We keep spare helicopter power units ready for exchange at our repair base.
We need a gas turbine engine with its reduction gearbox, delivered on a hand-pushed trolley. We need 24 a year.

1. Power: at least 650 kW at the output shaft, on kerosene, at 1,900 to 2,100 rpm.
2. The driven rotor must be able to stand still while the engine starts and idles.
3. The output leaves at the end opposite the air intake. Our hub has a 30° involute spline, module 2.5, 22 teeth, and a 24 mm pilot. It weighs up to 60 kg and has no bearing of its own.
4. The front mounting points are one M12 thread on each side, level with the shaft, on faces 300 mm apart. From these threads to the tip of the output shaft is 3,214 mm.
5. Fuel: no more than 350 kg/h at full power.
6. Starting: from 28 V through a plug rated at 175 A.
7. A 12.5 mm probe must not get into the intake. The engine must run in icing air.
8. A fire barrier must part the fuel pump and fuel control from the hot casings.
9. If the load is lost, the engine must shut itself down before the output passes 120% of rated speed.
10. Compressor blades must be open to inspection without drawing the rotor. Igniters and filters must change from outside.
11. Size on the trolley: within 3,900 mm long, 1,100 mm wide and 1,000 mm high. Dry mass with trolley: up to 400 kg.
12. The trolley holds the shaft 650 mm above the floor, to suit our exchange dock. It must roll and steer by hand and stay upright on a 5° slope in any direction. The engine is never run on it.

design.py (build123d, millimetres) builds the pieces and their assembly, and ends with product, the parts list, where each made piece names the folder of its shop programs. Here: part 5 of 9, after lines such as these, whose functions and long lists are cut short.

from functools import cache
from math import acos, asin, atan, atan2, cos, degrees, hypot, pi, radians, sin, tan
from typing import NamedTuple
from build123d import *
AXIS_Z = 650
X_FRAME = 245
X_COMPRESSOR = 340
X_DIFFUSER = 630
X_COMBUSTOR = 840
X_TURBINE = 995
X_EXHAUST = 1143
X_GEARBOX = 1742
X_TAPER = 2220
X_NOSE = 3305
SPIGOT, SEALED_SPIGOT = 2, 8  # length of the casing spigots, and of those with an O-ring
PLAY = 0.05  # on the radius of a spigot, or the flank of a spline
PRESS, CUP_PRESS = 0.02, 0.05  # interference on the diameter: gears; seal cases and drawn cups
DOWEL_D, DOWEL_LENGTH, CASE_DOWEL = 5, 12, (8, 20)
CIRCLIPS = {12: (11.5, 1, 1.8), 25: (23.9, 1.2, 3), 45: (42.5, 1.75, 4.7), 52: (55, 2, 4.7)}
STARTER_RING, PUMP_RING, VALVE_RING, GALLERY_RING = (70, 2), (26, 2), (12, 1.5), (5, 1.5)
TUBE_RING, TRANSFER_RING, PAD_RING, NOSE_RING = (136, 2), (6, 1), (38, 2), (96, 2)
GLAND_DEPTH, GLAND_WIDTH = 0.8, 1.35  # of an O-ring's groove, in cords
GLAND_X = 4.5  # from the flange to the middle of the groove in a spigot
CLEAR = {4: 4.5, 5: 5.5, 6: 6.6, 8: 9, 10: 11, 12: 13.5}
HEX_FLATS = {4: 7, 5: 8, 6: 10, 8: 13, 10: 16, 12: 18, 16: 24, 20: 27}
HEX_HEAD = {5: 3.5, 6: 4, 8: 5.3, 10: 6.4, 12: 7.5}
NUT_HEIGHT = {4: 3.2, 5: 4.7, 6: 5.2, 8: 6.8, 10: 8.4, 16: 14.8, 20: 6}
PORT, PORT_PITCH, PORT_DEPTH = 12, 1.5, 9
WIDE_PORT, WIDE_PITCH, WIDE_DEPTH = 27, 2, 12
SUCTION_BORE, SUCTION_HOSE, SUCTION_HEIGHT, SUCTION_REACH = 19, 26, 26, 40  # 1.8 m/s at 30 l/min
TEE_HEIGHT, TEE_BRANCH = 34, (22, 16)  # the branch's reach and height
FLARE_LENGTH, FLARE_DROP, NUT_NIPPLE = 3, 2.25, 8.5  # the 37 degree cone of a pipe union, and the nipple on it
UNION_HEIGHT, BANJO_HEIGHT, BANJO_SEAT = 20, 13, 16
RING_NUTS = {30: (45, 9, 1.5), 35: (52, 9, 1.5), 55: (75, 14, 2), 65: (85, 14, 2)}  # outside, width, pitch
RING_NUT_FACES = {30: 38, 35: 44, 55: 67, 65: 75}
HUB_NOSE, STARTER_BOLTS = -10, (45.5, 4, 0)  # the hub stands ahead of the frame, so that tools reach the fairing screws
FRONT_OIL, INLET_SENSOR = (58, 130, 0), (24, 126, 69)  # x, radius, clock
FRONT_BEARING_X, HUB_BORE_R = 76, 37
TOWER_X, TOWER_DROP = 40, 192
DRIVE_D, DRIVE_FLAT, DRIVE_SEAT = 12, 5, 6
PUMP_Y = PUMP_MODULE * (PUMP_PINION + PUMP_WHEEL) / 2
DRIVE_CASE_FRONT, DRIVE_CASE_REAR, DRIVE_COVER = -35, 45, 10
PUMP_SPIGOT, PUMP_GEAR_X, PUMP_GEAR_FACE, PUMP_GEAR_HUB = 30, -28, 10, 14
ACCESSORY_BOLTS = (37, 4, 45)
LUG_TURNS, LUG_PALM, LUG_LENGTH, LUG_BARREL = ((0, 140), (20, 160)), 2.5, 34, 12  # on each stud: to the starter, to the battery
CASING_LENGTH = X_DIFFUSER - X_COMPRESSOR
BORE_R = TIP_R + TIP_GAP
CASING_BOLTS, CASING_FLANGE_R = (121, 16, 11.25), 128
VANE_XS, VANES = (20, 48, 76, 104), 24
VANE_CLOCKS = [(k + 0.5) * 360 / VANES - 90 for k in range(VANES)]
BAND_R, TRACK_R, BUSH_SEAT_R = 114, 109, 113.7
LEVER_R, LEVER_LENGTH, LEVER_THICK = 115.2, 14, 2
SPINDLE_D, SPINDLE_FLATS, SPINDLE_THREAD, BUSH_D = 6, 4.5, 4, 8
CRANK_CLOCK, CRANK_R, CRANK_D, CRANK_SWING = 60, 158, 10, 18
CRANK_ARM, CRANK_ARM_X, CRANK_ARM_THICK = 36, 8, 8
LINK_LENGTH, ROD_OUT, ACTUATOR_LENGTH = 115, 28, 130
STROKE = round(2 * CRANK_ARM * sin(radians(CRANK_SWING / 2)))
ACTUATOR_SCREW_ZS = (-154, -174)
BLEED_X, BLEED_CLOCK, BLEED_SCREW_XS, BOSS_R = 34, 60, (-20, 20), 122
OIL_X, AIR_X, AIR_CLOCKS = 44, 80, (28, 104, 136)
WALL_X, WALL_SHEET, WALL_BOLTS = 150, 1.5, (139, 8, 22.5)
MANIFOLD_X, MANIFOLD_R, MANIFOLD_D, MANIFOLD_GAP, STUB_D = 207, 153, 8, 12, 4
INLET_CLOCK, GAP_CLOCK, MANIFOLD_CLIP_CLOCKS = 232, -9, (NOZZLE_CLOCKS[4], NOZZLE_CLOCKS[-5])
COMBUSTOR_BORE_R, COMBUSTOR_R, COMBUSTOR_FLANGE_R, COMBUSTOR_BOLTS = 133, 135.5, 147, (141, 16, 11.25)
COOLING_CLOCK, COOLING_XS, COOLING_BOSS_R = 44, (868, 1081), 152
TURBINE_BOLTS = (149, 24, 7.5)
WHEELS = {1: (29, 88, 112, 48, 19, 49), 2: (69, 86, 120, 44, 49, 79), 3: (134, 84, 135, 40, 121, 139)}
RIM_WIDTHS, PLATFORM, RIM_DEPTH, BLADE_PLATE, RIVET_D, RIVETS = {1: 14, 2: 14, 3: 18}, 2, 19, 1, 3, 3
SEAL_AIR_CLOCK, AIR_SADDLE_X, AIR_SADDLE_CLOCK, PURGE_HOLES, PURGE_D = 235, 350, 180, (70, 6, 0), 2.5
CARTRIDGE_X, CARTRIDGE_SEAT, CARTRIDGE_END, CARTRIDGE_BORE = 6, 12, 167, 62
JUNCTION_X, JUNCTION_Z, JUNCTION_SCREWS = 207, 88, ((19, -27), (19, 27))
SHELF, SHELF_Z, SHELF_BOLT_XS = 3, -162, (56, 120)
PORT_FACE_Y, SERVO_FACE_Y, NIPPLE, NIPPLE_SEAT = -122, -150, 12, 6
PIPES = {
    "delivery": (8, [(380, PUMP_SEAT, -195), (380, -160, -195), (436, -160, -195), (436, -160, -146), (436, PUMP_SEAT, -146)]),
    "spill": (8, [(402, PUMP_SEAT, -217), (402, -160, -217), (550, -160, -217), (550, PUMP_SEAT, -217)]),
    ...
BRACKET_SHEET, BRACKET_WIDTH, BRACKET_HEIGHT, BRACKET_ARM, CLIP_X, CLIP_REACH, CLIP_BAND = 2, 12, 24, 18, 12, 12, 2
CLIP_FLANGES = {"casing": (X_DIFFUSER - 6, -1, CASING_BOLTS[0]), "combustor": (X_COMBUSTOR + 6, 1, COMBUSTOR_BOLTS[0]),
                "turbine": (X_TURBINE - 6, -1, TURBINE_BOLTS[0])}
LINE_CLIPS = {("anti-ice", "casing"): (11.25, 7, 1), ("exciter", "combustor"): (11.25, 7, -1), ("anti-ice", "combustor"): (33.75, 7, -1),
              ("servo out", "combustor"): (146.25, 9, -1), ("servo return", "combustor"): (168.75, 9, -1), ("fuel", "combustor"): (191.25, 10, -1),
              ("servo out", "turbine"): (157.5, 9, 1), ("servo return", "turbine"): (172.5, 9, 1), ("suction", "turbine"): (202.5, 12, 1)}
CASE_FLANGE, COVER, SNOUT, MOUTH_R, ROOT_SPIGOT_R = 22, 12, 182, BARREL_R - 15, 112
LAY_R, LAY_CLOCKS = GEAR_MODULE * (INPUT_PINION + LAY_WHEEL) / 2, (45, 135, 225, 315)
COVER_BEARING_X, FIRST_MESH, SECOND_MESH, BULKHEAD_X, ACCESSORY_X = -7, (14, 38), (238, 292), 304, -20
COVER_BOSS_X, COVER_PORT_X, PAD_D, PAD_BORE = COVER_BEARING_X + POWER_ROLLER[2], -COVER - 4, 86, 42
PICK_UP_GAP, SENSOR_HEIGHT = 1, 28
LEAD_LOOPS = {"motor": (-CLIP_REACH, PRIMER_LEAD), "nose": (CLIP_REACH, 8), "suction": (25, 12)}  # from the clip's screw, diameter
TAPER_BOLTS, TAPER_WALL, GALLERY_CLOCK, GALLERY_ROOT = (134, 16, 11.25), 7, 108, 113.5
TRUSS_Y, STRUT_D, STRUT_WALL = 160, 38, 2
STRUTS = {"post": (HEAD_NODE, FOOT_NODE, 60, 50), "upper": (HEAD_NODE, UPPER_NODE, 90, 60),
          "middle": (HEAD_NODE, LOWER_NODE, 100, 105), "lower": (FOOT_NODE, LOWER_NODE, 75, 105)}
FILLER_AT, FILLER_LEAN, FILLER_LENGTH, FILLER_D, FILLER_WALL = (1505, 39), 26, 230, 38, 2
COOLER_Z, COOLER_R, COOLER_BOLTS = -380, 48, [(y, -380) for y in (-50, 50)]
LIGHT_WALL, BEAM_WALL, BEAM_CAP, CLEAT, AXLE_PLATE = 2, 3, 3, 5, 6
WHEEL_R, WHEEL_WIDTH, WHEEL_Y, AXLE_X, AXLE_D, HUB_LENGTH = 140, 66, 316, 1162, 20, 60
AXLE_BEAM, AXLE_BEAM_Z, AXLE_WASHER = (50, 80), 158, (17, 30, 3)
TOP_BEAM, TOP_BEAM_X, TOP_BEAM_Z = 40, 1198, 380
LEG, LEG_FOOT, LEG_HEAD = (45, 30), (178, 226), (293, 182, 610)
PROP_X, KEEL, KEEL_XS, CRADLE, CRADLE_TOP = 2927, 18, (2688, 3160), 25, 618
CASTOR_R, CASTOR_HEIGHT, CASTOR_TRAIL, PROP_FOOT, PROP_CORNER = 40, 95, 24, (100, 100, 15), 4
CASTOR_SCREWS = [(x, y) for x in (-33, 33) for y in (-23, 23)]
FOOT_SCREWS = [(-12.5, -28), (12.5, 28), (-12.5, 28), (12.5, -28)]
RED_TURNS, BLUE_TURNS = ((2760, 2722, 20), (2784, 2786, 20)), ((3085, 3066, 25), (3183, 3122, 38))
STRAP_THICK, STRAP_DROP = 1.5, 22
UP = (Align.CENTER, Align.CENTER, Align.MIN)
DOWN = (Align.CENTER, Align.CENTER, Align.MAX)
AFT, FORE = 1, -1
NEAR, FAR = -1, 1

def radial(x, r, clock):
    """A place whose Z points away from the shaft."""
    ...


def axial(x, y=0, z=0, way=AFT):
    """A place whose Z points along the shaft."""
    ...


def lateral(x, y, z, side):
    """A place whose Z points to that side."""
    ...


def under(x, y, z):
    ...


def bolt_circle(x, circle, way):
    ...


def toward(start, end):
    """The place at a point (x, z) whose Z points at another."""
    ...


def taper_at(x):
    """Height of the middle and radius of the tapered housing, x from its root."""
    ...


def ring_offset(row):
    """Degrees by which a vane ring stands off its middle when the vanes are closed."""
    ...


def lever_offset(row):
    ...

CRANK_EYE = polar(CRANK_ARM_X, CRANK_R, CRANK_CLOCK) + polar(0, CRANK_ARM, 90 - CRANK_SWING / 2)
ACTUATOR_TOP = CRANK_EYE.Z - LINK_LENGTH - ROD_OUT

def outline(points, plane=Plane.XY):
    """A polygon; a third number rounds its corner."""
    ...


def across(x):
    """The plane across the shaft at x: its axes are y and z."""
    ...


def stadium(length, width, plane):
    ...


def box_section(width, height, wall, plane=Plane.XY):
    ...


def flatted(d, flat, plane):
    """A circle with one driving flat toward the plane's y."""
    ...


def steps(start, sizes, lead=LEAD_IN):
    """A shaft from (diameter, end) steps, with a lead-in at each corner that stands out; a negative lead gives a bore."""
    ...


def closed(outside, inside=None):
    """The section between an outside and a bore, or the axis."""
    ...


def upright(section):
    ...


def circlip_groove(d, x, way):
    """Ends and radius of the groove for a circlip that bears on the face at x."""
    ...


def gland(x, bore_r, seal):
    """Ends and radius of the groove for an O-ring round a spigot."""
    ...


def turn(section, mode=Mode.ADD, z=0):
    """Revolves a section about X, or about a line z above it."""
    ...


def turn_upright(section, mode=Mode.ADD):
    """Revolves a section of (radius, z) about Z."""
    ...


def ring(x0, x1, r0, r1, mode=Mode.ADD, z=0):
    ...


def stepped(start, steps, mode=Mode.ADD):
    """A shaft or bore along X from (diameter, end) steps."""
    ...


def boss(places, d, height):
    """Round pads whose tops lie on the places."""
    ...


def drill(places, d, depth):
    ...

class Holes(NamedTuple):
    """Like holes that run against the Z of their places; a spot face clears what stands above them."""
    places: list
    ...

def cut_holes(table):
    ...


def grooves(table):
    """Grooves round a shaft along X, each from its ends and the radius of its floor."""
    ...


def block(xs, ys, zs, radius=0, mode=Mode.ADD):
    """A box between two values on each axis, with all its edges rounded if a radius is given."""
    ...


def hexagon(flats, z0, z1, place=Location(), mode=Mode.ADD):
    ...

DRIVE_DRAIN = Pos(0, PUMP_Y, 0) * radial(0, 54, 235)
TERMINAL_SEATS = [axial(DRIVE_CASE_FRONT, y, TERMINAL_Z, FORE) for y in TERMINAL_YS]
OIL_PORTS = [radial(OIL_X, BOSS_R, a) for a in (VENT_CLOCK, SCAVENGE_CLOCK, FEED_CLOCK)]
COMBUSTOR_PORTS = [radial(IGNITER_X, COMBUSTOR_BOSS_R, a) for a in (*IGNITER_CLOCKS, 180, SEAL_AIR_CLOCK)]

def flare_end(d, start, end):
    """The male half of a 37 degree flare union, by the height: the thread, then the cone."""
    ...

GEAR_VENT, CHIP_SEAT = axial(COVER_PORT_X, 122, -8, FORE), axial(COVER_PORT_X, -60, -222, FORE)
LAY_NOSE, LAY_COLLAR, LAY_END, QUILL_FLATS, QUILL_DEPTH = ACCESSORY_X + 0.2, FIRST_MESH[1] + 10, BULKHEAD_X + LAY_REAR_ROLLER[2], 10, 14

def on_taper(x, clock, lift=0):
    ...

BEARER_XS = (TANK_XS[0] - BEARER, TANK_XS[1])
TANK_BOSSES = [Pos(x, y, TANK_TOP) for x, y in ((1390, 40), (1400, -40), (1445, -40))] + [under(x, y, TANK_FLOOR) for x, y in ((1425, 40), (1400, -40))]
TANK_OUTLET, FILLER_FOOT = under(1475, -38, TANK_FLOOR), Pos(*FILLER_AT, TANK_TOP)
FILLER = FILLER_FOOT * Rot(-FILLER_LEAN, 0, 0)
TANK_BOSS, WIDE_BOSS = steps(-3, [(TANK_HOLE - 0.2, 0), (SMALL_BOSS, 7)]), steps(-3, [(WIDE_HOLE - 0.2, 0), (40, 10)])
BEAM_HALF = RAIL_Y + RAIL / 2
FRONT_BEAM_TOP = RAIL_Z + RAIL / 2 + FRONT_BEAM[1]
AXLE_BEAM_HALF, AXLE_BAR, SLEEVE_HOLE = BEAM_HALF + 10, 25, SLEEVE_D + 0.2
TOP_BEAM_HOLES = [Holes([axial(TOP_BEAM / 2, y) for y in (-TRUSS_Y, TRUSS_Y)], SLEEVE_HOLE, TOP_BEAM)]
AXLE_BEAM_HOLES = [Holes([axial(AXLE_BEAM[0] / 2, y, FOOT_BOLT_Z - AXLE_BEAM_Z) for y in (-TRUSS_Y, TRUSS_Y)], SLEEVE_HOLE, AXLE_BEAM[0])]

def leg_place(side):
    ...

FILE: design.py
def make_leg(side):
    """Along Z; both ends are sawn so that they lie level when it leans."""
    level = leg_place(side).inverse()
    with BuildPart() as leg:
        extrude(box_section(*LEG, LIGHT_WALL, Plane.XY.offset(-20)), 450)
        split(bisect_by=Plane(level * Pos(0, 0, FRONT_BEAM_TOP)))
        split(bisect_by=Plane(level * Pos(0, 0, LEG_HEAD[2])), keep=Keep.BOTTOM)
    return leg.part


LEG_ANGLE, LEG_ANGLE_WALL, LEG_HEEL = 60, 6, LEG_HEAD[2] - AXIS_Z
LEG_HEAD_HOLE = Holes([lateral(0, 0, 0, NEAR)], CLEAR[12], LEG_ANGLE_WALL)


def make_leg_head():
    """An angle about the engine's mounting bolt, with its foot toward +Y."""
    side, wall, low = LEG_ANGLE, LEG_ANGLE_WALL, LEG_HEEL
    with BuildPart() as head:
        extrude(outline([(0, low), (side, low), (side, low + wall), (wall, low + wall), (wall, low + side), (0, low + side)], Plane.YZ),
                side / 2, both=True)
        cut_holes([LEG_HEAD_HOLE])
    return head.part


def make_top_beam():
    with BuildPart() as beam:
        extrude(box_section(TOP_BEAM, TOP_BEAM, BEAM_WALL, Plane.XZ), BEAM_HALF, both=True)
        cut_holes(TOP_BEAM_HOLES)
    return beam.part


def make_axle_beam():
    with BuildPart() as beam:
        extrude(box_section(*AXLE_BEAM, BEAM_WALL, Plane.XZ), AXLE_BEAM_HALF, both=True)
        cut_holes(AXLE_BEAM_HOLES)
    return beam.part


def make_axle_plate():
    with BuildPart() as plate:
        with BuildSketch(Plane.XZ):
            RectangleRounded(*AXLE_BEAM, 1.5 * BEAM_WALL)
            with Locations((0, WHEEL_R - AXLE_BEAM_Z)):
                Circle(AXLE_BAR / 2 + 0.1, mode=Mode.SUBTRACT)
        extrude(amount=AXLE_PLATE / 2, both=True)
    return plate.part


HUB_INNER, HUB_OUTER, AXLE_THREAD = WHEEL_Y - HUB_LENGTH / 2 - 0.2, WHEEL_Y + HUB_LENGTH / 2 + 0.2, 16
AXLE_NUT_Y = HUB_OUTER + AXLE_WASHER[2]
AXLE_END = [(HUB_INNER, AXLE_BAR / 2), (HUB_INNER, AXLE_D / 2 - PLAY), (HUB_OUTER, AXLE_D / 2 - PLAY), (HUB_OUTER, AXLE_THREAD / 2),
            (HUB_OUTER + 23.5, AXLE_THREAD / 2), (HUB_OUTER + 25, AXLE_THREAD / 2 - 1.5)]
AXLE = [(-x, r) for x, r in reversed(AXLE_END)] + AXLE_END
AXLE_RELIEFS = [(*sorted((side * AXLE_NUT_Y, side * (AXLE_NUT_Y + 3))), AXLE_THREAD / 2 - 1.5) for side in (NEAR, FAR)]


def make_axle():
    with BuildPart() as axle:
        turn(closed(AXLE))
        grooves(AXLE_RELIEFS)
    return axle.part


# ================================================================ Wooden prop: x from its middle, z from the floor
PROP_BASE = CASTOR_HEIGHT + PROP_FOOT[2]
HALVING_Z, HALVING_CORNER, STRAP_SLOT = 330, 4.5, 8  # the router leaves round corners in the halving slots


def taper_underside(x):
    z, r = taper_at(x - X_TAPER)
    return AXIS_Z + z - r


def halving_slot(half, mouth, floor, plane):
    return outline([(-half - 0.1, mouth), (-half - 0.1, floor, HALVING_CORNER), (half + 0.1, floor, HALVING_CORNER), (half + 0.1, mouth)], plane)


def make_prop_keel():
    with BuildPart() as keel:
        top = [(x - PROP_X, taper_underside(x)) for x in reversed(KEEL_XS)]
        extrude(outline([(-48, PROP_BASE), (48, PROP_BASE), *top], Plane.XZ), KEEL / 2, both=True)
        extrude(halving_slot(CRADLE, PROP_BASE, HALVING_Z + 2 * HALVING_CORNER, Plane.XZ), KEEL, both=True, mode=Mode.SUBTRACT)
        for _, x, width in RED_TURNS + BLUE_TURNS:
            slot = Plane.XZ.shift_origin((x - PROP_X, 0, round(taper_underside(x)) - STRAP_DROP - STRAP_SLOT / 2))
            extrude(stadium(width + 10, STRAP_SLOT, slot), KEEL, both=True, mode=Mode.SUBTRACT)
    return keel.part


CRADLE_HOLES = [Holes([under(CRADLE / 2, y, PROP_BASE) for _, y in FOOT_SCREWS[:2]], 2.8, 28)]


def make_prop_cradle():
    z, r = taper_at(PROP_X - CRADLE - X_TAPER)
    with BuildPart() as cradle:
        extrude(outline([(-46, PROP_BASE), (46, PROP_BASE), (132, CRADLE_TOP, 8), (-132, CRADLE_TOP, 8)], Plane.YZ), CRADLE)
        ring(0, CRADLE, 0, r + 0.1, Mode.SUBTRACT, AXIS_Z + z)
        extrude(halving_slot(KEEL / 2, AXIS_Z, HALVING_Z, Plane.YZ), CRADLE, both=True, mode=Mode.SUBTRACT)
        cut_holes(CRADLE_HOLES)
    return cradle.part


PROP_FOOT_HOLES = [Holes([under(x, y, 0) for x, y in FOOT_SCREWS], CLEAR[4], PROP_FOOT[2], sink=8),
                   Holes([under(x, y, 0) for x, y in CASTOR_SCREWS], 3.4, PROP_FOOT[2])]


def make_prop_foot():
    with BuildPart() as foot:
        with BuildSketch():
            RectangleRounded(*PROP_FOOT[:2], PROP_CORNER)
        extrude(amount=PROP_FOOT[2])
        cut_holes(PROP_FOOT_HOLES)
    return foot.part


# ================================================================ Standard parts
@cache
def make_hex_bolt(d, length):
    with BuildPart() as bolt:
        hexagon(HEX_FLATS[d], 0, HEX_HEAD[d])
        Cylinder(d / 2, length, align=DOWN)
    return bolt.part


@cache
def make_cap_screw(d, length):
    with BuildPart() as screw:
        Cylinder(0.75 * d + 0.5, d, align=UP)
        Cylinder(d / 2, length, align=DOWN)
        hexagon(0.8 * d, d / 2, d, mode=Mode.SUBTRACT)
    return screw.part


def make_countersunk_screw(d, length, head):
    with BuildPart() as screw:
        turn_upright([(0, 0), (head / 2, 0), (d / 2, (d - head) / 2), (d / 2, -length), (0, -length)])
    return screw.part


def make_pan_screw(d, length, head, height):
    with BuildPart() as screw:
        turn_upright([(0, height), (head / 2, height, height / 2), (head / 2, 0), (d / 2, 0), (d / 2, -length), (0, -length)])
    return screw.part


def make_shoulder_screw():
    with BuildPart() as screw:
        turn_upright([(0, 4.5), (5, 4.5), (5, 0), (2.97, 0), (2.97, -3.2), (2.5, -3.2), (2.5, -11), (0, -11)])
        hexagon(3, 2, 4.5, mode=Mode.SUBTRACT)
    return screw.part


def make_stud(d, length):
    with BuildPart() as stud:
        Cylinder(d / 2, length, align=DOWN)
    return stud.part


@cache
def make_nut(d):
    height = NUT_HEIGHT[d]
    with BuildPart() as nut:
        hexagon(HEX_FLATS[d], 0, height)
        drill([Pos(0, 0, height)], d, height)
    return nut.part


def make_axle_nut():
    with BuildPart() as nut:
        add(make_nut(16))
        turn_upright([(8, NUT_HEIGHT[16]), (11.3, NUT_HEIGHT[16]), (9.6, 19.6), (8, 19.6)])
    return nut.part


@cache
def make_plain_ring(bore, outside, width):
    """A washer, a seal or a sleeve, standing on z = 0."""
    with BuildPart() as washer:
        Cylinder(outside / 2, width, align=UP)
        drill([Pos(0, 0, width)], bore, width)
    return washer.part


def make_inner_ring(bore, outside, width):
    return make_plain_ring(bore, bore + 0.32 * (outside - bore), width)


def make_outer_ring(bore, outside, width):
    return make_plain_ring(bore + 0.32 * (outside - bore) + 0.1, outside, width)


def make_seal(bore, outside, width):
    return make_plain_ring(bore + PLAY, outside + CUP_PRESS, width)


def make_ring_nut(d):
    outside, width, _ = RING_NUTS[d]
    with BuildPart() as nut:
        turn_upright([(d / 2, 0), (RING_NUT_FACES[d] / 2, 0), (outside / 2, 2.5), (outside / 2, width), (d / 2, width)])
        with PolarLocations(outside / 2, 4):
            Box(5, 6, width, align=UP, mode=Mode.SUBTRACT)
    return nut.part


def make_clinch_nut():
    with BuildPart() as nut:
        turn_upright([(2.5, -0.9), (3.2, -0.9), (3.2, 0), (4.35, 0), (4.35, 2), (2.5, 2)])
    return nut.part


def make_vane_bush():
    with BuildPart() as bush:
        top, foot = LEVER_R - BUSH_SEAT_R - PLAY, BORE_R + 0.3 - BUSH_SEAT_R
        turn_upright([(SPINDLE_D / 2, foot), ((BUSH_D + CUP_PRESS) / 2, foot), ((BUSH_D + CUP_PRESS) / 2, 0), (5.5, 0), (5.5, top), (SPINDLE_D / 2, top)])
    return bush.part


def make_eye_bolt():
    with BuildPart() as eye:
        turn_upright([(0, 9), (7, 9), (12, 4), (12, 0), (5, 0), (5, -17), (0, -17)])
        with Locations(lateral(0, 0, 21, FAR)):
            Torus(13, 4)
    return eye.part


def make_grommet(bore, hole, wall):
    """In a wall that lies ahead of x = 0."""
    r, lip = hole / 2, hole / 2 + 1.5
    with BuildPart() as grommet:
        turn([(-wall - 2, bore / 2), (-wall - 2, lip), (-wall, lip), (-wall, r), (0, r), (0, lip), (2, lip), (2, bore / 2)])
    return grommet.part


def make_o_ring(bore, cord):
    with BuildPart() as seal:
        Torus((bore + cord) / 2, cord / 2)
    return seal.part


@cache
def make_circlip(d):
    """For a shaft or a bore of that size, standing on z = 0."""
    root, thick, width = CIRCLIPS[d]
    way = 1 if root < d else -1
    inner, outer = sorted((root / 2, root / 2 + way * width))
    with BuildPart() as clip:
        with BuildSketch():
            Circle(outer)
            Circle(inner, mode=Mode.SUBTRACT)
            with Locations(*((root / 2 + way * 0.9 * width, side * width) for side in (-1, 1))):
                Circle(0.65 * width)
                Circle(0.25 * width, mode=Mode.SUBTRACT)
            Rectangle(d, 0.5 * width, align=(Align.MIN, Align.CENTER), mode=Mode.SUBTRACT)
        extrude(amount=thick)
    return clip.part


def make_shim(bore, outside, width):
    return make_plain_ring(bore, outside - 0.1, width)


@cache
def make_dowel(d=DOWEL_D, length=DOWEL_LENGTH):
    with BuildPart() as dowel:
        turn_upright(upright(closed(steps(0, [(d, length)]))))
    return dowel.part


def make_rivet(grip):
    """As set, with a round head at each end."""
    r, head, high = RIVET_D / 2, 0.875 * RIVET_D, 0.6 * RIVET_D
    with BuildPart() as rivet:
        with BuildSketch(Plane.XZ):
            with BuildLine():
                TangentArc((0, high), (head, 0), tangent=(1, 0))
                Polyline((head, 0), (r, 0), (r, -grip), (head, -grip))
                TangentArc((0, -grip - high), (head, -grip), tangent=(1, 0))
                Line((0, -grip - high), (0, high))
            make_face()
        revolve(axis=Axis.Z)
    return rivet.part

def make_cable_lug():
    """Its barrel looks toward +X."""
    mouth = axial(LUG_LENGTH, 0, LUG_BARREL / 2)
    with BuildPart() as lug:
        with BuildSketch():
            Circle(8.5)
            Polygon((0, -8.5), (12, -8.5), (20, -4), (20, 4), (12, 8.5), (0, 8.5), align=None)
            Circle(4.2, mode=Mode.SUBTRACT)
        extrude(amount=LUG_PALM)
        boss([mouth], LUG_BARREL - 0.5, LUG_LENGTH - 15)
        drill([mouth], 8.2, 14)
    return lug.part


def make_terminal_cap():
    """Pushed over the nut."""
    with BuildPart() as cap:
        turn_upright([(7.3, 0), (9.5, 0), (9.5, 17, 5), (0, 17), (0, 15), (7.3, 15, 3)])
    return cap.part


def clip_loop(d):
    """The middle of a clip's loop, from its screw."""
    return axial(0, -CLIP_REACH, d / 2 + CLIP_BAND)


def make_line_clip(d):
    loop = clip_loop(d) * Pos(0, 0, 5)
    with BuildPart() as clip:
        block((-4.5, 4.5), (-CLIP_REACH + 1, 5), (0, CLIP_BAND))
        boss([loop], d + 2 * CLIP_BAND, 10)
        drill([loop], d, 10)
        drill([Pos(0, 0, CLIP_BAND)], CLEAR[4], CLIP_BAND)
    return clip.part


def lead_loop(name):
    y, d = LEAD_LOOPS[name]
    return axial(0, y, d / 2 + CLIP_BAND)


def make_lead_clip():
    with BuildPart() as clip:
        block((-4.5, 4.5), (LEAD_LOOPS["motor"][0] + 1, LEAD_LOOPS["suction"][0] - 1), (0, CLIP_BAND))
        for name, (_, d) in LEAD_LOOPS.items():
            boss([lead_loop(name) * Pos(0, 0, 5)], d + 1.5 * CLIP_BAND, 10)
            drill([lead_loop(name) * Pos(0, 0, 5)], d + 0.1, 10)
        drill([Pos(0, 0, CLIP_BAND)], CLEAR[4], CLIP_BAND)
    return clip.part


def make_manifold_clip():
    """A fork under a flange bolt's head: it steadies the hoop endwise, and lets the casing grow."""
    x, z = X_DIFFUSER + MANIFOLD_X - CLIP_FLANGES["combustor"][0], MANIFOLD_R - COMBUSTOR_BOLTS[0]
    half = MANIFOLD_D / 2 + 0.05
    with BuildPart() as clip:
        block((0, BRACKET_SHEET), (-5, 5), (-4.5, z + 5))
        block((x, 0), (-5, 5), (z + 3, z + 5))
        boss([lateral(x, 5, z, FAR)], 2 * half + 3, 10)
        block((x - half - 1.5, x + half + 1.5), (-5, 5), (z - 3, z))
        drill([lateral(x, 5, z, FAR)], 2 * half, 10)
        block((x - half, x + half), (-5, 5), (z - 6, z), mode=Mode.SUBTRACT)
        drill([axial(BRACKET_SHEET)], CLEAR[5], BRACKET_SHEET)
    return clip.part


def make_union_nut(union, flats, bore):
    """With the nipple that it draws on to the cone, and whose ferrule grips the line."""
    d, start, end = union
    with BuildPart() as nut:
        hexagon(flats, start + 2, end + 5)
        boss([Pos(0, 0, end + NUT_NIPPLE)], flats - 3, 4)
        drill([Pos(0, 0, end)], d, end)
        turn_upright(upright(closed(flare_end(*union)[2:])), Mode.SUBTRACT)
        drill([Pos(0, 0, end + NUT_NIPPLE)], bore, NUT_NIPPLE)
    return nut.part


def make_hose_tee():
    """A union with a branch toward +X."""
    branch = axial(TEE_BRANCH[0], 0, TEE_BRANCH[1])
    with BuildPart() as tee:
        port_stud()
        Cylinder(7.5, TEE_HEIGHT, align=UP)
        hexagon(19, TEE_HEIGHT - 9, TEE_HEIGHT - 1)
        boss([branch], 12, TEE_BRANCH[0])
        hexagon(14, -9, -1, branch * Rot(0, 0, 30))
        drill([Pos(0, 0, TEE_HEIGHT)], 11, TEE_HEIGHT - 10)
        drill([Pos(0, 0, TEE_HEIGHT)], 7, TEE_HEIGHT + PORT_DEPTH)
        drill([branch], 8, TEE_BRANCH[0])
    return tee.part


def make_suction_elbow():
    """Its mouth looks toward +X."""
    mouth = axial(SUCTION_REACH, 0, SUCTION_HEIGHT)
    with BuildPart() as elbow:
        turn_upright([(0, -WIDE_DEPTH), (WIDE_PORT / 2, -WIDE_DEPTH), (WIDE_PORT / 2, 0), (15, 0), (15, SUCTION_HEIGHT + 15, 4), (0, SUCTION_HEIGHT + 15)])
        hexagon(32, 0, 8)
        boss([mouth], SUCTION_HOSE - 2, SUCTION_REACH)
        hexagon(32, -14, 0, mouth * Rot(0, 0, 30))
        drill([mouth], SUCTION_BORE, SUCTION_REACH)
        drill([under(0, 0, -WIDE_DEPTH)], SUCTION_BORE + 1, WIDE_DEPTH + SUCTION_HEIGHT + 11)
    return elbow.part


def port_stud(flats=17, height=6):
    """The threaded end and the hexagon of whatever screws into a port."""
    Cylinder(PORT / 2, PORT_DEPTH, align=DOWN)
    hexagon(flats, 0, height)


def make_plug():
    with BuildPart() as plug:
        port_stud()
    return plug.part


DIPSTICK = 340


def make_filler_cap():
    with BuildPart() as cap:
        Cylinder(WIDE_PORT / 2, WIDE_DEPTH, align=DOWN)
        turn_upright([(0, 0), (20, 0), (20, 16, 4), (0, 16)])
        Cylinder(2, DIPSTICK, align=DOWN)
    return cap.part


def make_union():
    """With the swivel nut of its hose."""
    with BuildPart() as union:
        port_stud()
        Cylinder(6, UNION_HEIGHT, align=UP)
        hexagon(16, 8, UNION_HEIGHT - 2)
        drill([Pos(0, 0, UNION_HEIGHT)], 7, UNION_HEIGHT + PORT_DEPTH)
    return union.part


def make_banjo(tube, sockets=1):
    """Its first socket looks toward +X, a second toward +Y."""
    mouths = [Rot(0, 0, 90 * k) * axial(BANJO_SEAT + 8, 0, BANJO_HEIGHT) for k in range(sockets)]
    with BuildPart() as banjo:
        turn_upright([(0, -PORT_DEPTH), (PORT / 2, -PORT_DEPTH), (PORT / 2, 0), (11, 0), (11, 23, 3), (0, 23)])
        hexagon(14, 23, 28)
        boss(mouths, 14, 20)
        for mouth in mouths:
            hexagon(tube + 7, -11, 0, mouth * Rot(0, 0, 30))
        drill(mouths, tube, 8)
        drill(mouths, 6, 23)
        drill([under(0, 0, -PORT_DEPTH)], 7, PORT_DEPTH + 18)
    return banjo.part


def make_igniter():
    with BuildPart() as igniter:
        port_stud()
        turn_upright([(0, -29), (4.5, -29), (4.5, 0), (7, 0), (7, 22, 3), (0, 22)])
        boss([axial(44, 0, 14)], 11, 64)
    return igniter.part


def make_gear_sensor(reach):
    """A speed pick-up or a chip detector: a magnet at the tip, and the socket of its lead outside."""
    with BuildPart() as sensor:
        port_stud(height=6)
        turn_upright([(0, -reach), (4, -reach, 1), (4, 0), (7.5, 0), (7.5, 20, 1.5), (4.5, 20), (4.5, SENSOR_HEIGHT), (0, SENSOR_HEIGHT)])
    return sensor.part


def make_thermocouple():
    with BuildPart() as probe:
        port_stud(height=5)
        turn_upright([(0, -48), (2.5, -48), (2.5, 0), (7, 0), (7, 13, 2), (0, 13)])
    return probe.part


def make_terminal():
    """A stand-off insulator with a stud M8 for a cable lug."""
    with BuildPart() as terminal:
        turn_upright([(0, -10), (4, -10), (4, 0), (13, 0), (11, 25), (4, 25), (4, 45), (0, 45)])
        hexagon(27, 8, 16)
    return terminal.part


# ================================================================ Bought accessories
# Where hoses and cables leave each unit
FUEL_PUMP_INLET = under(45, 0, -31)
CONTROL_PORTS = [axial(142, y, z) for y, z in ((24, -28), (8, -10), (24, 10), (8, 32))]
ENGINE_PUMP_PORTS = [radial(50, 36, a) for a in (226, 270, 314)] + [radial(96, 36, 226)]
PUMP_OUTLET = axial(124)
PUMP_INLETS = [radial(96, 36, a - 180) for a in LAY_CLOCKS[1:3]]  # of the gearbox's pumps; both look down
ENGINE_FILTER_PORTS = [radial(22, 24, 285), radial(22, 24, 325), axial(84)]
GOVERNOR_TOWER = Rot(LAY_CLOCKS[0], 0, 0) * Pos(76, 0, 0)
GOVERNOR_PORTS = [GOVERNOR_TOWER * axial(22, 0, 68), GOVERNOR_TOWER * axial(20, 0, 105)]
COOLER_X = -COOLER_R - 8
COOLER_PORTS = [Pos(COOLER_X, y, COOLER_R) for y in (-92, 70)] + [axial(COOLER_X - COOLER_R, y, 0, FORE) for y in (-30, 30)]
FUEL_FILTER_PORTS = [Rot(0, 0, 140) * axial(34, 0, 70), Rot(0, 0, 226) * under(50, 0, 62)]
OIL_FILTER_PORTS = [Pos(38, 0, 36), Rot(0, 0, 115) * Pos(38, 0, 36)]
ANTI_ICE_PORT = Rot(0, 0, -48) * axial(12, 0, 15)
EXCITER_PORTS = [Pos(0, y, 56) for y in (-37, -15)]
CONNECTOR_PORTS = [axial(-126, y, 4, FORE) for y in (-18, 18)]
PRIMER_INLET = lateral(0, 22, 22, FAR)


def make_starter():
    # inside the intake fairing
    with BuildPart() as starter:
        turn([(8, 0), (8, HUB_BORE_R - PLAY), (0, HUB_BORE_R - PLAY), (0, 51.5), (-6, 51.5), (-6, 40), (-150, 40), (-150, 41), (-195, 41, 10), (-195, 0)])
        grooves([gland(GLAND_X, HUB_BORE_R, STARTER_RING)])
        drill(bolt_circle(0, STARTER_BOLTS, AFT), CLEAR[5], 6)
        stepped(-30, [(24.1, 0.1), (18.1, 8)], Mode.SUBTRACT)
    return starter.part


def make_starter_clutch():
    with BuildPart() as clutch:
        stepped(-29.9, [(24, 0), (18, 8), (17, 28 - HUB_NOSE)])
        extrude(flatted(DRIVE_D + PLAY, DRIVE_FLAT + 0.02, across(28 - HUB_NOSE)), -16, mode=Mode.SUBTRACT)
    return clutch.part


def accessory_flange():
    """The mounting flange of a driven accessory whose body lies toward +X."""
    ring(0, 8, 0, 42)
    drill(bolt_circle(8, ACCESSORY_BOLTS, AFT), CLEAR[5], 8)
    drill([axial(0, way=FORE)], 16.1, 20)


def pump_spigot(d=PUMP_SPIGOT, seal=PUMP_RING, bore=16.1):
    """Centres an accessory in its pad."""
    ring(-SEALED_SPIGOT, 0, bore / 2, (d - PLAY) / 2)
    grooves([gland(-GLAND_X, d / 2, seal)])


def gearbox_spigot():
    pump_spigot(PAD_BORE, PAD_RING, 26)


def nipples(places, tube):
    for place in places:
        hexagon(tube + 6, -4, NIPPLE, place)
    drill([p * Pos(0, 0, NIPPLE) for p in places], tube, NIPPLE - NIPPLE_SEAT)


def pipe_ports(origin, ends):
    """Nipples on the near face of a unit, for the named ends of rigid pipes."""
    for name, end in ends:
        d, points = PIPES[name]
        nipples([lateral(*(Vector(points[end]) - Vector(origin) + Vector(0, NIPPLE_SEAT, 0)), NEAR)], d)


PUMP_X, PUMP_LENGTH = X_FRAME + TOWER_X + DRIVE_CASE_REAR + DRIVE_COVER, 85


def make_fuel_pump():
    face = PORT_FACE_Y + PUMP_Y
    with BuildPart() as pump:
        stepped(0, [(62, PUMP_LENGTH - 8), (84, PUMP_LENGTH)])
        block((30, 74), (-20, face + 10), (-16, 16))
        block((28, 75), (-36, face), (-38, 14), 5)
        boss([under(50, -52, -50)], 22, 14)
        accessory_flange()
        pump_spigot()
        pipe_ports((PUMP_X, -PUMP_Y, -TOWER_DROP), [("delivery", 0), ("spill", 0)])
        nipples([FUEL_PUMP_INLET], 12)
        drill(bolt_circle(PUMP_LENGTH, ACCESSORY_BOLTS, AFT), 5, 8)
    return pump.part


def make_fuel_control():
    face = PORT_FACE_Y + PUMP_Y
    with BuildPart() as control:
        stepped(0, [(84, 8), (58, 34)])
        block((32, 142), (36, face), (-42, 50), 6)
        boss([axial(40, face + 13, 46)], 26, 66)  # servo valve
        boss([axial(140, -40, 52)], 34, 80)  # shut-off solenoid
        boss([lateral(x, face - 9, z, NEAR) for x, z in ((84, 6), (122, 22))], 32, 12)
        boss([lateral(x, face - 16, z, NEAR) for x, z in ((84, 6), (122, 22), (52, 2), (100, 38))], 10, 20)
        boss([under(x, -40, -54) for x in (52, 112)], 26, 14)
        pipe_ports((PUMP_X + PUMP_LENGTH, -PUMP_Y, -TOWER_DROP), [(name, -1) for name in ("delivery", "spill", "opening", "closing")])
        nipples(CONTROL_PORTS, 8)
        drill(bolt_circle(8, ACCESSORY_BOLTS, AFT), CLEAR[5], 8)
    return control.part


def make_oil_pump(ports):
    with BuildPart() as pump:
        stepped(0, [(58, 30), (72, 72), (66, 76), (72, 116), (48, 124)])
        accessory_flange()
        nipples(ports, 10)
    return pump.part


def make_engine_oil_pump():
    with BuildPart() as pump:
        add(make_oil_pump(ENGINE_PUMP_PORTS))
        pump_spigot()
        drill([PUMP_OUTLET], PORT, PORT_DEPTH + 3)
    return pump.part


def make_engine_oil_filter():
    """Screwed into the pump's only pressure port, so that all oil for the main bearings passes it."""
    with BuildPart() as unit:
        turn([(-PORT_DEPTH, 0), (-PORT_DEPTH, PORT / 2), (0, PORT / 2), (0, 14), (6, 14), (6, 24, 3), (84, 24, 6), (84, 0)])
        drill([axial(-PORT_DEPTH, way=FORE)], 7, 2 * PORT_DEPTH)
        nipples(ENGINE_FILTER_PORTS, 8)
    return unit.part


def make_gearbox_oil_pump(inlet):
    with BuildPart() as pump:
        add(make_oil_pump([PUMP_OUTLET]))
        nipples([inlet], SUCTION_BORE + 3)
        gearbox_spigot()
    return pump.part


def make_pump_shaft():
    shoulder = PUMP_GEAR_X + PUMP_GEAR_HUB
    with BuildPart() as shaft:
        stepped(shoulder, [(16, 19.9)])
        extrude(flatted(DRIVE_D, DRIVE_FLAT, across(shoulder)), -PUMP_GEAR_HUB - 3)
        grooves([circlip_groove(DRIVE_D, PUMP_GEAR_X, FORE)])
    return shaft.part


def make_accessory_quill():
    with BuildPart() as quill:
        stepped(-0.2, [(16, 19.9)])
        hexagon(QUILL_FLATS - PLAY, 0, QUILL_DEPTH, axial(0, way=FORE))
    return quill.part


def make_governor():
    """Its flyweight tower stands upright on the engine."""
    with BuildPart() as governor:
        stepped(0, [(58, 32), (74, 118), (44, 128)])
        for d, top, height in ((34, 100, 100), (46, 76, 16), (42, 112, 14), (14, 126, 16)):
            boss([GOVERNOR_TOWER * Pos(0, 0, top)], d, height)
        accessory_flange()
        gearbox_spigot()
        nipples(GOVERNOR_PORTS, 6)
    return governor.part


def make_generator():
    with BuildPart() as generator:
        turn([(0, 0), (0, 29), (32, 29), (32, 43, 4), (100, 43), (100, 45), (126, 45, 8), (126, 0)])
        with Locations(Rot(-LAY_CLOCKS[0], 0, 0) * Pos(80, 0, 48)):
            Box(40, 34, 24)
        accessory_flange()
        gearbox_spigot()
    return generator.part


ACTUATOR_BACK = X_FRAME + TOWER_X + DRIVE_CASE_REAR - X_COMPRESSOR - CRANK_ARM_X
ACTUATOR_HOLES = [axial(ACTUATOR_BACK, 0, z - ACTUATOR_TOP, FORE) for z in ACTUATOR_SCREW_ZS]
EXCITER_HOLES = [lateral(0, 0, z, FAR) for z in (-30, 30)]
COOLER_HOLES = [axial(0, y, z - COOLER_Z) for y, z in COOLER_BOLTS]


def make_oil_cooler():
    """Lies across the engine, ahead of its mounting face."""
    x = COOLER_X
    with BuildPart() as cooler:
        boss([lateral(x, 105, 0, FAR)], 2 * COOLER_R, 210)
        for side in (NEAR, FAR):
            boss([lateral(x, side * 112, 0, side)], 2 * COOLER_R + 8, 10)
            drill([lateral(x, side * 112, 0, side)], 2 * COOLER_R - 4, 4)
        block((-24, 0), (-62, 62), (-14, 14))
        nipples(COOLER_PORTS, 10)
        drill(COOLER_HOLES, 6, 10)
    return cooler.part


def make_actuator():
    """Upright, from its gland."""
    origin = (X_COMPRESSOR + CRANK_ARM_X, CRANK_EYE.Y, ACTUATOR_TOP)
    back, foot = ACTUATOR_BACK, -ACTUATOR_LENGTH
    with BuildPart() as actuator:
        turn_upright([(0, 0), (17.5, 0, 4), (17.5, foot + 8, 3), (9, foot + 8), (9, foot - 22), (0, foot - 22)])
        block((back, 0), (-9, 9), (foot + 12, -74))
        block((8, 35), (8, SERVO_FACE_Y - origin[1] + 10), (-94, -14))
        block((17.5, 35), (0, SERVO_FACE_Y - origin[1]), (-94, -14), mode=Mode.SUBTRACT)
        pipe_ports(origin, [("opening", 0), ("closing", 0)])
        drill([Pos(0, 0, 0)], 8.05, 50 + STROKE)
        drill(ACTUATOR_HOLES, 6, 11)
    return actuator.part


def make_actuator_rod():
    with BuildPart() as rod:
        boss([Pos(0, 0, ROD_OUT - 7)], 8, ROD_OUT + 43)
        block((-4, 4), (-6.5, 6.5), (ROD_OUT - 9, ROD_OUT + 6.5))
        drill([axial(4, 0, ROD_OUT)], 5, 8)
    return rod.part


def make_filter_bowl():
    with BuildPart() as bowl:
        Cylinder(PORT / 2, PORT_DEPTH, align=DOWN)
        turn_upright([(0, 0), (14, 0), (14, 10), (33, 10, 14), (33, 52), (0, 52)])
    return bowl.part


def make_filter_head():
    with BuildPart() as head:
        turn_upright([(0, 52), (39, 52), (39, 62), (34, 62), (34, 84, 10), (0, 84)])
        with BuildSketch(Plane(FUEL_FILTER_PORTS[1])):
            SlotCenterPoint((-12, 0), (0, 0), 24)
        extrude(amount=-18)
        nipples(FUEL_FILTER_PORTS, 12)
    return head.part


def make_oil_filter():
    with BuildPart() as cartridge:
        Cylinder(PORT / 2, PORT_DEPTH, align=DOWN)
        turn_upright([(0, 0), (14, 0), (14, 8), (27, 8, 4), (27, 44, 4), (13, 44), (13, 112), (20, 112, 3), (20, 180, 8), (0, 180)])
        boss(OIL_FILTER_PORTS, 26, 20)
        nipples(OIL_FILTER_PORTS, 12)
    return cartridge.part


def make_anti_ice_valve():
    with BuildPart() as valve:
        block((-25, 25), (-17, 17), (0, 8))
        turn_upright([(0, 8), (13, 8), (13, 20, 3), (6, 20), (6, 26), (0, 26)])
        nipples([ANTI_ICE_PORT], 6)
        drill([Pos(x, 0, 8) for x in (-18, 18)], CLEAR[5], 8)
        drill([under(0, 0, 0)], VALVE_RING[0] + 2 * VALVE_RING[1], GLAND_DEPTH * VALVE_RING[1])
        drill([under(0, 0, 0)], 10, 10)
    return valve.part


def make_exciter():
    """From the middle of its mounting face."""
    with BuildPart() as exciter:
        block((-24, 24), (-52, 0), (-46, 46), 9)
        boss(EXCITER_PORTS, 14, 12)
        drill(EXCITER_HOLES, 6, 10)
    return exciter.part


def make_breather():
    with BuildPart() as breather:
        turn_upright([(6, -10), (10, -10), (15, -2), (15, 22), (12, 24), (12, 40), (9.5, 40), (9.5, 4), (4, 4), (4, 0), (6, 0)])
    return breather.part


def make_relief_valve():
    with BuildPart() as valve:
        turn_upright([(0, 0), (17, 0), (17, -10), (25, -10, 5), (25, -52, 12), (8, -52), (8, -60), (0, -60)])
        hexagon(18, 20, 32, lateral(0, 0, -30, NEAR))
        drill([Pos(0, 0, 0)], PORT, PORT_DEPTH)
    return valve.part


def make_drain_valve():
    with BuildPart() as valve:
        block((-20, 20), (-18, 18), (-32, 0), 3)
        turn_upright([(0, -30), (16, -30), (16, -74, 5), (0, -74)])
        nipples([axial(-20, 0, PIPES["scavenge"][1][-1][2] - SHELF_Z + SHELF, FORE)], 8)
        drill([Pos(0, 0, 0)], 6, 10)
    return valve.part


def make_transmitter():
    with BuildPart() as transmitter:
        hexagon(24, -14, 0)
        turn_upright([(0, -14), (12.5, -14), (12.5, -56, 3), (6, -56), (6, -64), (0, -64)])
        drill([Pos(0, 0, 0)], 6, 10)
    return transmitter.part


def make_trip_box():
    with BuildPart() as box:
        block((-48, 48), (-40, 40), (-78, 0), 6)
        boss([lateral(0, -46, -42, NEAR)], 50, 8)
        drill([Pos(x, 0, 0) for x in (-24, 24)], 6, 10)
    return box.part


def make_junction_box():
    with BuildPart() as box:
        block((4, 30), (-32, 32), (0, 4))
        block((-34, 34), (-20, 20), (2, 100), 4)
        boss([lateral(0, side * 22, z, side) for side in (NEAR, FAR) for z in (30, 70)], 30, 4)
        boss([lateral(x, -22, z, NEAR) for x in (-25, 25) for z in (12, 90)], 7, 4)
        drill([Pos(x, y, 4) for x, y in JUNCTION_SCREWS], CLEAR[5], 4)
    return box.part


def make_control_box():
    """From the face of the gear cover, between its two screws."""
    with BuildPart() as box:
        block((-4, 0), (-55, 55), (-14, 14))
        block((-112, -2), (-38, 38), (-22, 23), 5)
        boss(CONNECTOR_PORTS, 22, 16)
        drill([axial(0, y) for y in (-47, 47)], CLEAR[6], 4)
    return box.part


def make_priming_pump():
    with BuildPart() as pump:
        port_stud(32, 10)
        turn_upright([(0, 10), (22, 10), (22, 34), (25, 34), (25, 140, 4), (20, 140), (20, 166, 8), (0, 166)])
        nipples([PRIMER_INLET], 10)
    return pump.part


def make_hose_coupling(d):
    with BuildPart() as coupling:
        turn_upright([(0, 0), (d / 2 + 2, 0), (d / 2 + 2, -d), (0.35 * d, -d), (0.35 * d, -2.4 * d), (0, -2.4 * d)])
        hexagon(d + 2, -2.2 * d, -1.3 * d)
        drill([Pos(0, 0, 0)], d / 2, 2.4 * d)
    return coupling.part


def make_line_connector():
    with BuildPart() as connector:
        turn_upright([(3.5, 0), (6.5, 0), (9, -8), (9, -14), (11, -14), (11, -26), (9, -26), (9, -32), (6.5, -40), (3.5, -40)])
    return connector.part


def make_battery_plug():
    with BuildPart() as plug:
        block((-9, 9), (-18, 18), (-58, 0), 3)
        drill([under(0, y, -58) for y in (-8, 8)], 10, 20)
    return plug.part


def make_tyre():
    half = WHEEL_WIDTH / 2
    with BuildPart() as tyre:
        turn([(-half + 9, 80), (-half + 9, 87), (-half, 96, 14), (-half, WHEEL_R, 24), (half, WHEEL_R, 24), (half, 96, 14), (half - 9, 87), (half - 9, 80)])
        for x in (-15, -5, 5, 15):
            ring(x - 1, x + 1, WHEEL_R - 3.5, WHEEL_R + 1, Mode.SUBTRACT)
    return tyre.part


def make_wheel_disc():
    hub, rim = HUB_LENGTH / 2, WHEEL_WIDTH / 2 - 9
    side = [(hub, AXLE_D / 2), (hub, 18), (12, 18, 4), (8, 52), (2, 58), (2, 74, 4), (rim + 2.5, 78, 3), (rim + 2.5, 87), (rim, 87), (rim, 80)]
    with BuildPart() as disc:
        turn(side + [(-p[0], *p[1:]) for p in reversed(side)])
    return disc.part


def make_castor_plate():
    with BuildPart() as plate:
        with BuildSketch():
            RectangleRounded(84, 62, 7)
        extrude(amount=-2.5)
        turn_upright([(0, -2.5), (24, -2.5), (24, -8), (0, -8)])
        drill([Pos(x, y, 0) for x, y in CASTOR_SCREWS], 5.5, 2.5)
    return plate.part


def make_castor_fork():
    axle = CASTOR_R - CASTOR_HEIGHT
    with BuildPart() as fork:
        extrude(outline([(-22, -10), (24, -10), (CASTOR_TRAIL + 13, axle - 10, 9), (CASTOR_TRAIL - 10, axle - 10, 9)], Plane.XZ), 18, both=True)
        block((-40, 60), (-15.5, 15.5), (-12, -90), mode=Mode.SUBTRACT)
        boss([Pos(0, 0, -8.05)], 58, 4)
        boss([lateral(CASTOR_TRAIL, 21, axle, FAR)], 10, 42)
    return fork.part


def make_castor_wheel():
    with BuildPart() as wheel:
        turn([(-15.3, 5.05), (-15.3, 12), (-13, 14), (-13, CASTOR_R, 7), (13, CASTOR_R, 7), (13, 14), (15.3, 12), (15.3, 5.05)])
    return wheel.part


def strap_point(turn_size, clock, shift=0, lift=0):
    """A point of a strap's turn on the taper, x from the taper's root."""
    top, keel = (x - X_TAPER for x in turn_size[:2])
    high, low = sum(taper_at(top)), round(taper_underside(turn_size[1])) - AXIS_Z - STRAP_DROP
    if clock is None:
        y, z = 0, low - lift
    else:
        over_gallery = 3.2 * max(0, 1 - abs(abs(clock) - GALLERY_CLOCK) / 20) ** 1.5
        x = keel + (top - keel) * (on_taper((top + keel) / 2, clock).position.Z - low) / (high - low)
        spot = on_taper(x + shift, clock, lift + over_gallery).position
        y, z = spot.Y, spot.Z
    return Vector(keel + (top - keel) * (z - low) / (high - low) + shift, y, z)


def make_strap_turn(turn_size):
    """Once round the taper and through a slot of the prop."""
    def edge(shift, lift):
        over = [strap_point(turn_size, a, shift, lift) for a in range(-144, 145, 9)]
        near, far = (strap_point(turn_size, None, shift, lift) + Vector(0, side * (KEEL / 2 + lift), 0) for side in (NEAR, FAR))
        return Face(Wire([Edge.make_spline(over), *Wire.make_polygon([over[-1], near, far, over[0]], close=False).edges()]))

    half = turn_size[2] / 2
    with BuildPart() as strap:
        loft([edge(shift, STRAP_THICK) for shift in (-half, half)], ruled=True)
        loft([edge(shift, 0.15) for shift in (-half - 1, half + 1)], ruled=True, mode=Mode.SUBTRACT)
    return strap.part


def make_buckle(length, width):
    with BuildPart() as buckle:
        block((-width / 2, width / 2), (-length / 2, length / 2), (0, 20), 3)
        block((-width / 2 + 4, width / 2 - 4), (-length / 2, length / 2), (3, 20), mode=Mode.SUBTRACT)
        boss([axial(width / 2 - 1, y, 12) for y in (-length / 4, length / 4)], 12, width - 2)
    return buckle.part


def make_strap_tail():
    """The free end, hanging from the buckle."""
    with BuildPart() as tail:
        path = [(0, 0), (-16, -26), (-22, -70), (-18, -160), (-22, -258)]
        with BuildSketch(Plane.YZ):
            with BuildLine():
                faces = [Spline(*[(y - t, z) for y, z in path]) for t in (0, STRAP_THICK)]
                Line(faces[0] @ 0, faces[1] @ 0)
                Line(faces[0] @ 1, faces[1] @ 1)
            make_face()
        extrude(amount=10, both=True)
    return tail.part


# ================================================================ Where each copy stands
def station(x):
    return Pos(x, 0, AXIS_Z)


def on(base, places):
    return [base * place for place in places]


def both_rings(bearing, value):
    return {f"{bearing} inner": value, f"{bearing} outer": value}


def vane_places(rows, r):
    return [COMPRESSOR * radial(VANE_XS[row], r, a) * Rot(0, 0, -lever_offset(row)) for row in rows for a in VANE_CLOCKS]


def node_places(node):
    return [INTAKE * Pos(node[0], side * TRUSS_Y, node[1]) for side in SIDES]


def strut_places(name):
    start, end, stub, _ = STRUTS[name]
    return [INTAKE * Pos(0, side * TRUSS_Y, 0) * toward(start, end) * Pos(0, 0, stub) for side in SIDES]


def on_run(run, k):
    """The place at a point of a hose's run whose Z lies along the hose."""
    before, here, after = map(Vector, run[k - 1:k + 2])
    return INTAKE * Plane(here, z_dir=(here - before).normalized() + (after - here).normalized()).location


def bracket_place(flange, clock):
    x, way, r = CLIP_FLANGES[flange]
    return INTAKE * radial(x, r, clock) * Rot(0, 0, 90 - 90 * way)


def clip_place(flange, clock, side):
    x, way, r = CLIP_FLANGES[flange]
    return INTAKE * radial(x + way * CLIP_X, r + BRACKET_HEIGHT, clock) * Rot(0, 0, 90 - 90 * side)


def has_bracket(bolt):
    return any((bolt.position - bracket.position).length < 0.1 for bracket in BRACKETS + MANIFOLD_CLIPS)


def plain_bolts(places):
    return [place for place in places if not has_bracket(place)]


def bracket_bolts(places):
    return [place * Pos(0, 0, BRACKET_SHEET) for place in places if has_bracket(place)]


def rim_face(stage, way):
    return WHEELS[stage][0] + way * RIM_WIDTHS[stage] / 2


def pipe_start(name):
    return [INTAKE * Pos(PIPES[name][1][0])]


def pipe_end(name):
    before, last = PIPES[name][1][-2:]
    return Plane(last, z_dir=Vector(last) - Vector(before)).location


SIDES, ROWS, REVERSED = (NEAR, FAR), range(len(VANE_XS)), Rot(0, 0, 180)
INTAKE, FRAME, COMPRESSOR, DIFFUSER, COMBUSTOR = map(station, (0, X_FRAME, X_COMPRESSOR, X_DIFFUSER, X_COMBUSTOR))
TURBINE, EXHAUST, GEARBOX, TAPER, NOSE = map(station, (X_TURBINE, X_EXHAUST, X_GEARBOX, X_TAPER, X_NOSE))
TOWER = FRAME * Pos(TOWER_X, 0, 0)
DRIVE = TOWER * Pos(0, 0, -TOWER_DROP)
PUMP_PADS = [DRIVE * Pos(DRIVE_CASE_REAR + DRIVE_COVER, side * PUMP_Y, 0) for side in SIDES]
TERMINALS = on(DRIVE, TERMINAL_SEATS)
LUG_SEAT = 25
TERMINAL_NUTS = [p * Pos(0, 0, LUG_SEAT + 2 * LUG_PALM + 1.6) for p in TERMINALS]
BRACKETS = [bracket_place(flange, clock) for (_, flange), (clock, _, _) in LINE_CLIPS.items()]
MANIFOLD_CLIPS = [bracket_place("combustor", clock) for clock in MANIFOLD_CLIP_CLOCKS]
CLIPS = {key: clip_place(key[1], clock, side) for key, (clock, _, side) in LINE_CLIPS.items()}
CASING_FLANGE = on(COMPRESSOR, bolt_circle(CASING_LENGTH - 6, CASING_BOLTS, FORE))
COMBUSTOR_FLANGE = on(COMBUSTOR, bolt_circle(6, COMBUSTOR_BOLTS, AFT))
TURBINE_FLANGE = on(TURBINE, bolt_circle(-6, TURBINE_BOLTS, FORE))
VANE_RINGS = [COMPRESSOR * radial(x + LEVER_LENGTH, 0, CRANK_CLOCK + ring_offset(row)) for row, x in enumerate(VANE_XS)]
ACTUATOR = COMPRESSOR * Pos(CRANK_ARM_X, CRANK_EYE.Y, ACTUATOR_TOP)
EXCITER = COMPRESSOR * Pos(0, 0, -BOSS_R)
WALL, MANIFOLD = DIFFUSER * Pos(WALL_X, 0, 0), DIFFUSER * Pos(MANIFOLD_X, 0, 0)
CLAMP = EXHAUST * Rot(42, 0, 0)
SHELF_TOP = TURBINE * Pos(0, 0, SHELF_Z)
SHAFT_ENDS = [EXHAUST * Pos(CARTRIDGE_END, 0, 0), GEARBOX * Pos(-SNOUT, 0, 0) * REVERSED]
LAYSHAFTS = [GEARBOX * radial(0, LAY_R, a) for a in LAY_CLOCKS]
GEARBOX_PADS = [p * Pos(ACCESSORY_X, 0, 0) * REVERSED for p in LAYSHAFTS]
COOLER = INTAKE * Pos(BEARER_XS[0], 0, COOLER_Z)
PROP = Pos(PROP_X, 0, 0)
CASTOR = PROP * Pos(0, 0, CASTOR_HEIGHT)
BLUE_BUCKLE = TAPER * on_taper(3081 - X_TAPER, 54, STRAP_THICK) * Rot(0, 4.6, 0)
AIR_BANJOS = [INTAKE * radial(COOLING_XS[0], COOLING_BOSS_R, COOLING_CLOCK),
              INTAKE * radial(COOLING_XS[1], COOLING_BOSS_R, COOLING_CLOCK) * REVERSED,
              DIFFUSER * OIL_PORTS[0] * REVERSED]
TANK_PORTS = [INTAKE * p * Pos(0, 0, 7) for p in TANK_BOSSES]
WIDE_BOSSES = on(INTAKE, [TANK_OUTLET, FILLER * Pos(0, 0, FILLER_LENGTH)])
WIDE_PORTS = [p * Pos(0, 0, WIDE_BOSS[-1][0]) for p in WIDE_BOSSES]
HUB = FRAME * Pos(HUB_NOSE, 0, 0)
UNIONS = {
    "front scavenge": DRIVE * DRIVE_DRAIN,
    "service air": DIFFUSER * radial(AIR_X, BOSS_R, AIR_CLOCKS[1]),
    "sensing air": DIFFUSER * radial(AIR_X, BOSS_R, AIR_CLOCKS[2]),
    "combustor drain": COMBUSTOR * COMBUSTOR_PORTS[2],
    "gear vent": GEARBOX * GEAR_VENT,
}
ELBOWS = {
    "front feed": FRAME * radial(*FRONT_OIL) * Rot(0, 0, 20),
    "middle feed": DIFFUSER * OIL_PORTS[2] * Rot(0, 0, 135),
    "middle scavenge": DIFFUSER * OIL_PORTS[1] * Rot(0, 0, 225),
    "hot air": DIFFUSER * radial(AIR_X, BOSS_R, AIR_CLOCKS[0]) * REVERSED,
    "sealing air": COMBUSTOR * COMBUSTOR_PORTS[3],
    "tube air": EXHAUST * radial(AIR_SADDLE_X, JUNCTION_Z, AIR_SADDLE_CLOCK) * Rot(0, 0, 205),
    "tank engine return": TANK_PORTS[0] * REVERSED,
    "tank gear return": TANK_PORTS[1] * Rot(0, 0, 205),
    "tank vent": TANK_PORTS[2],
}
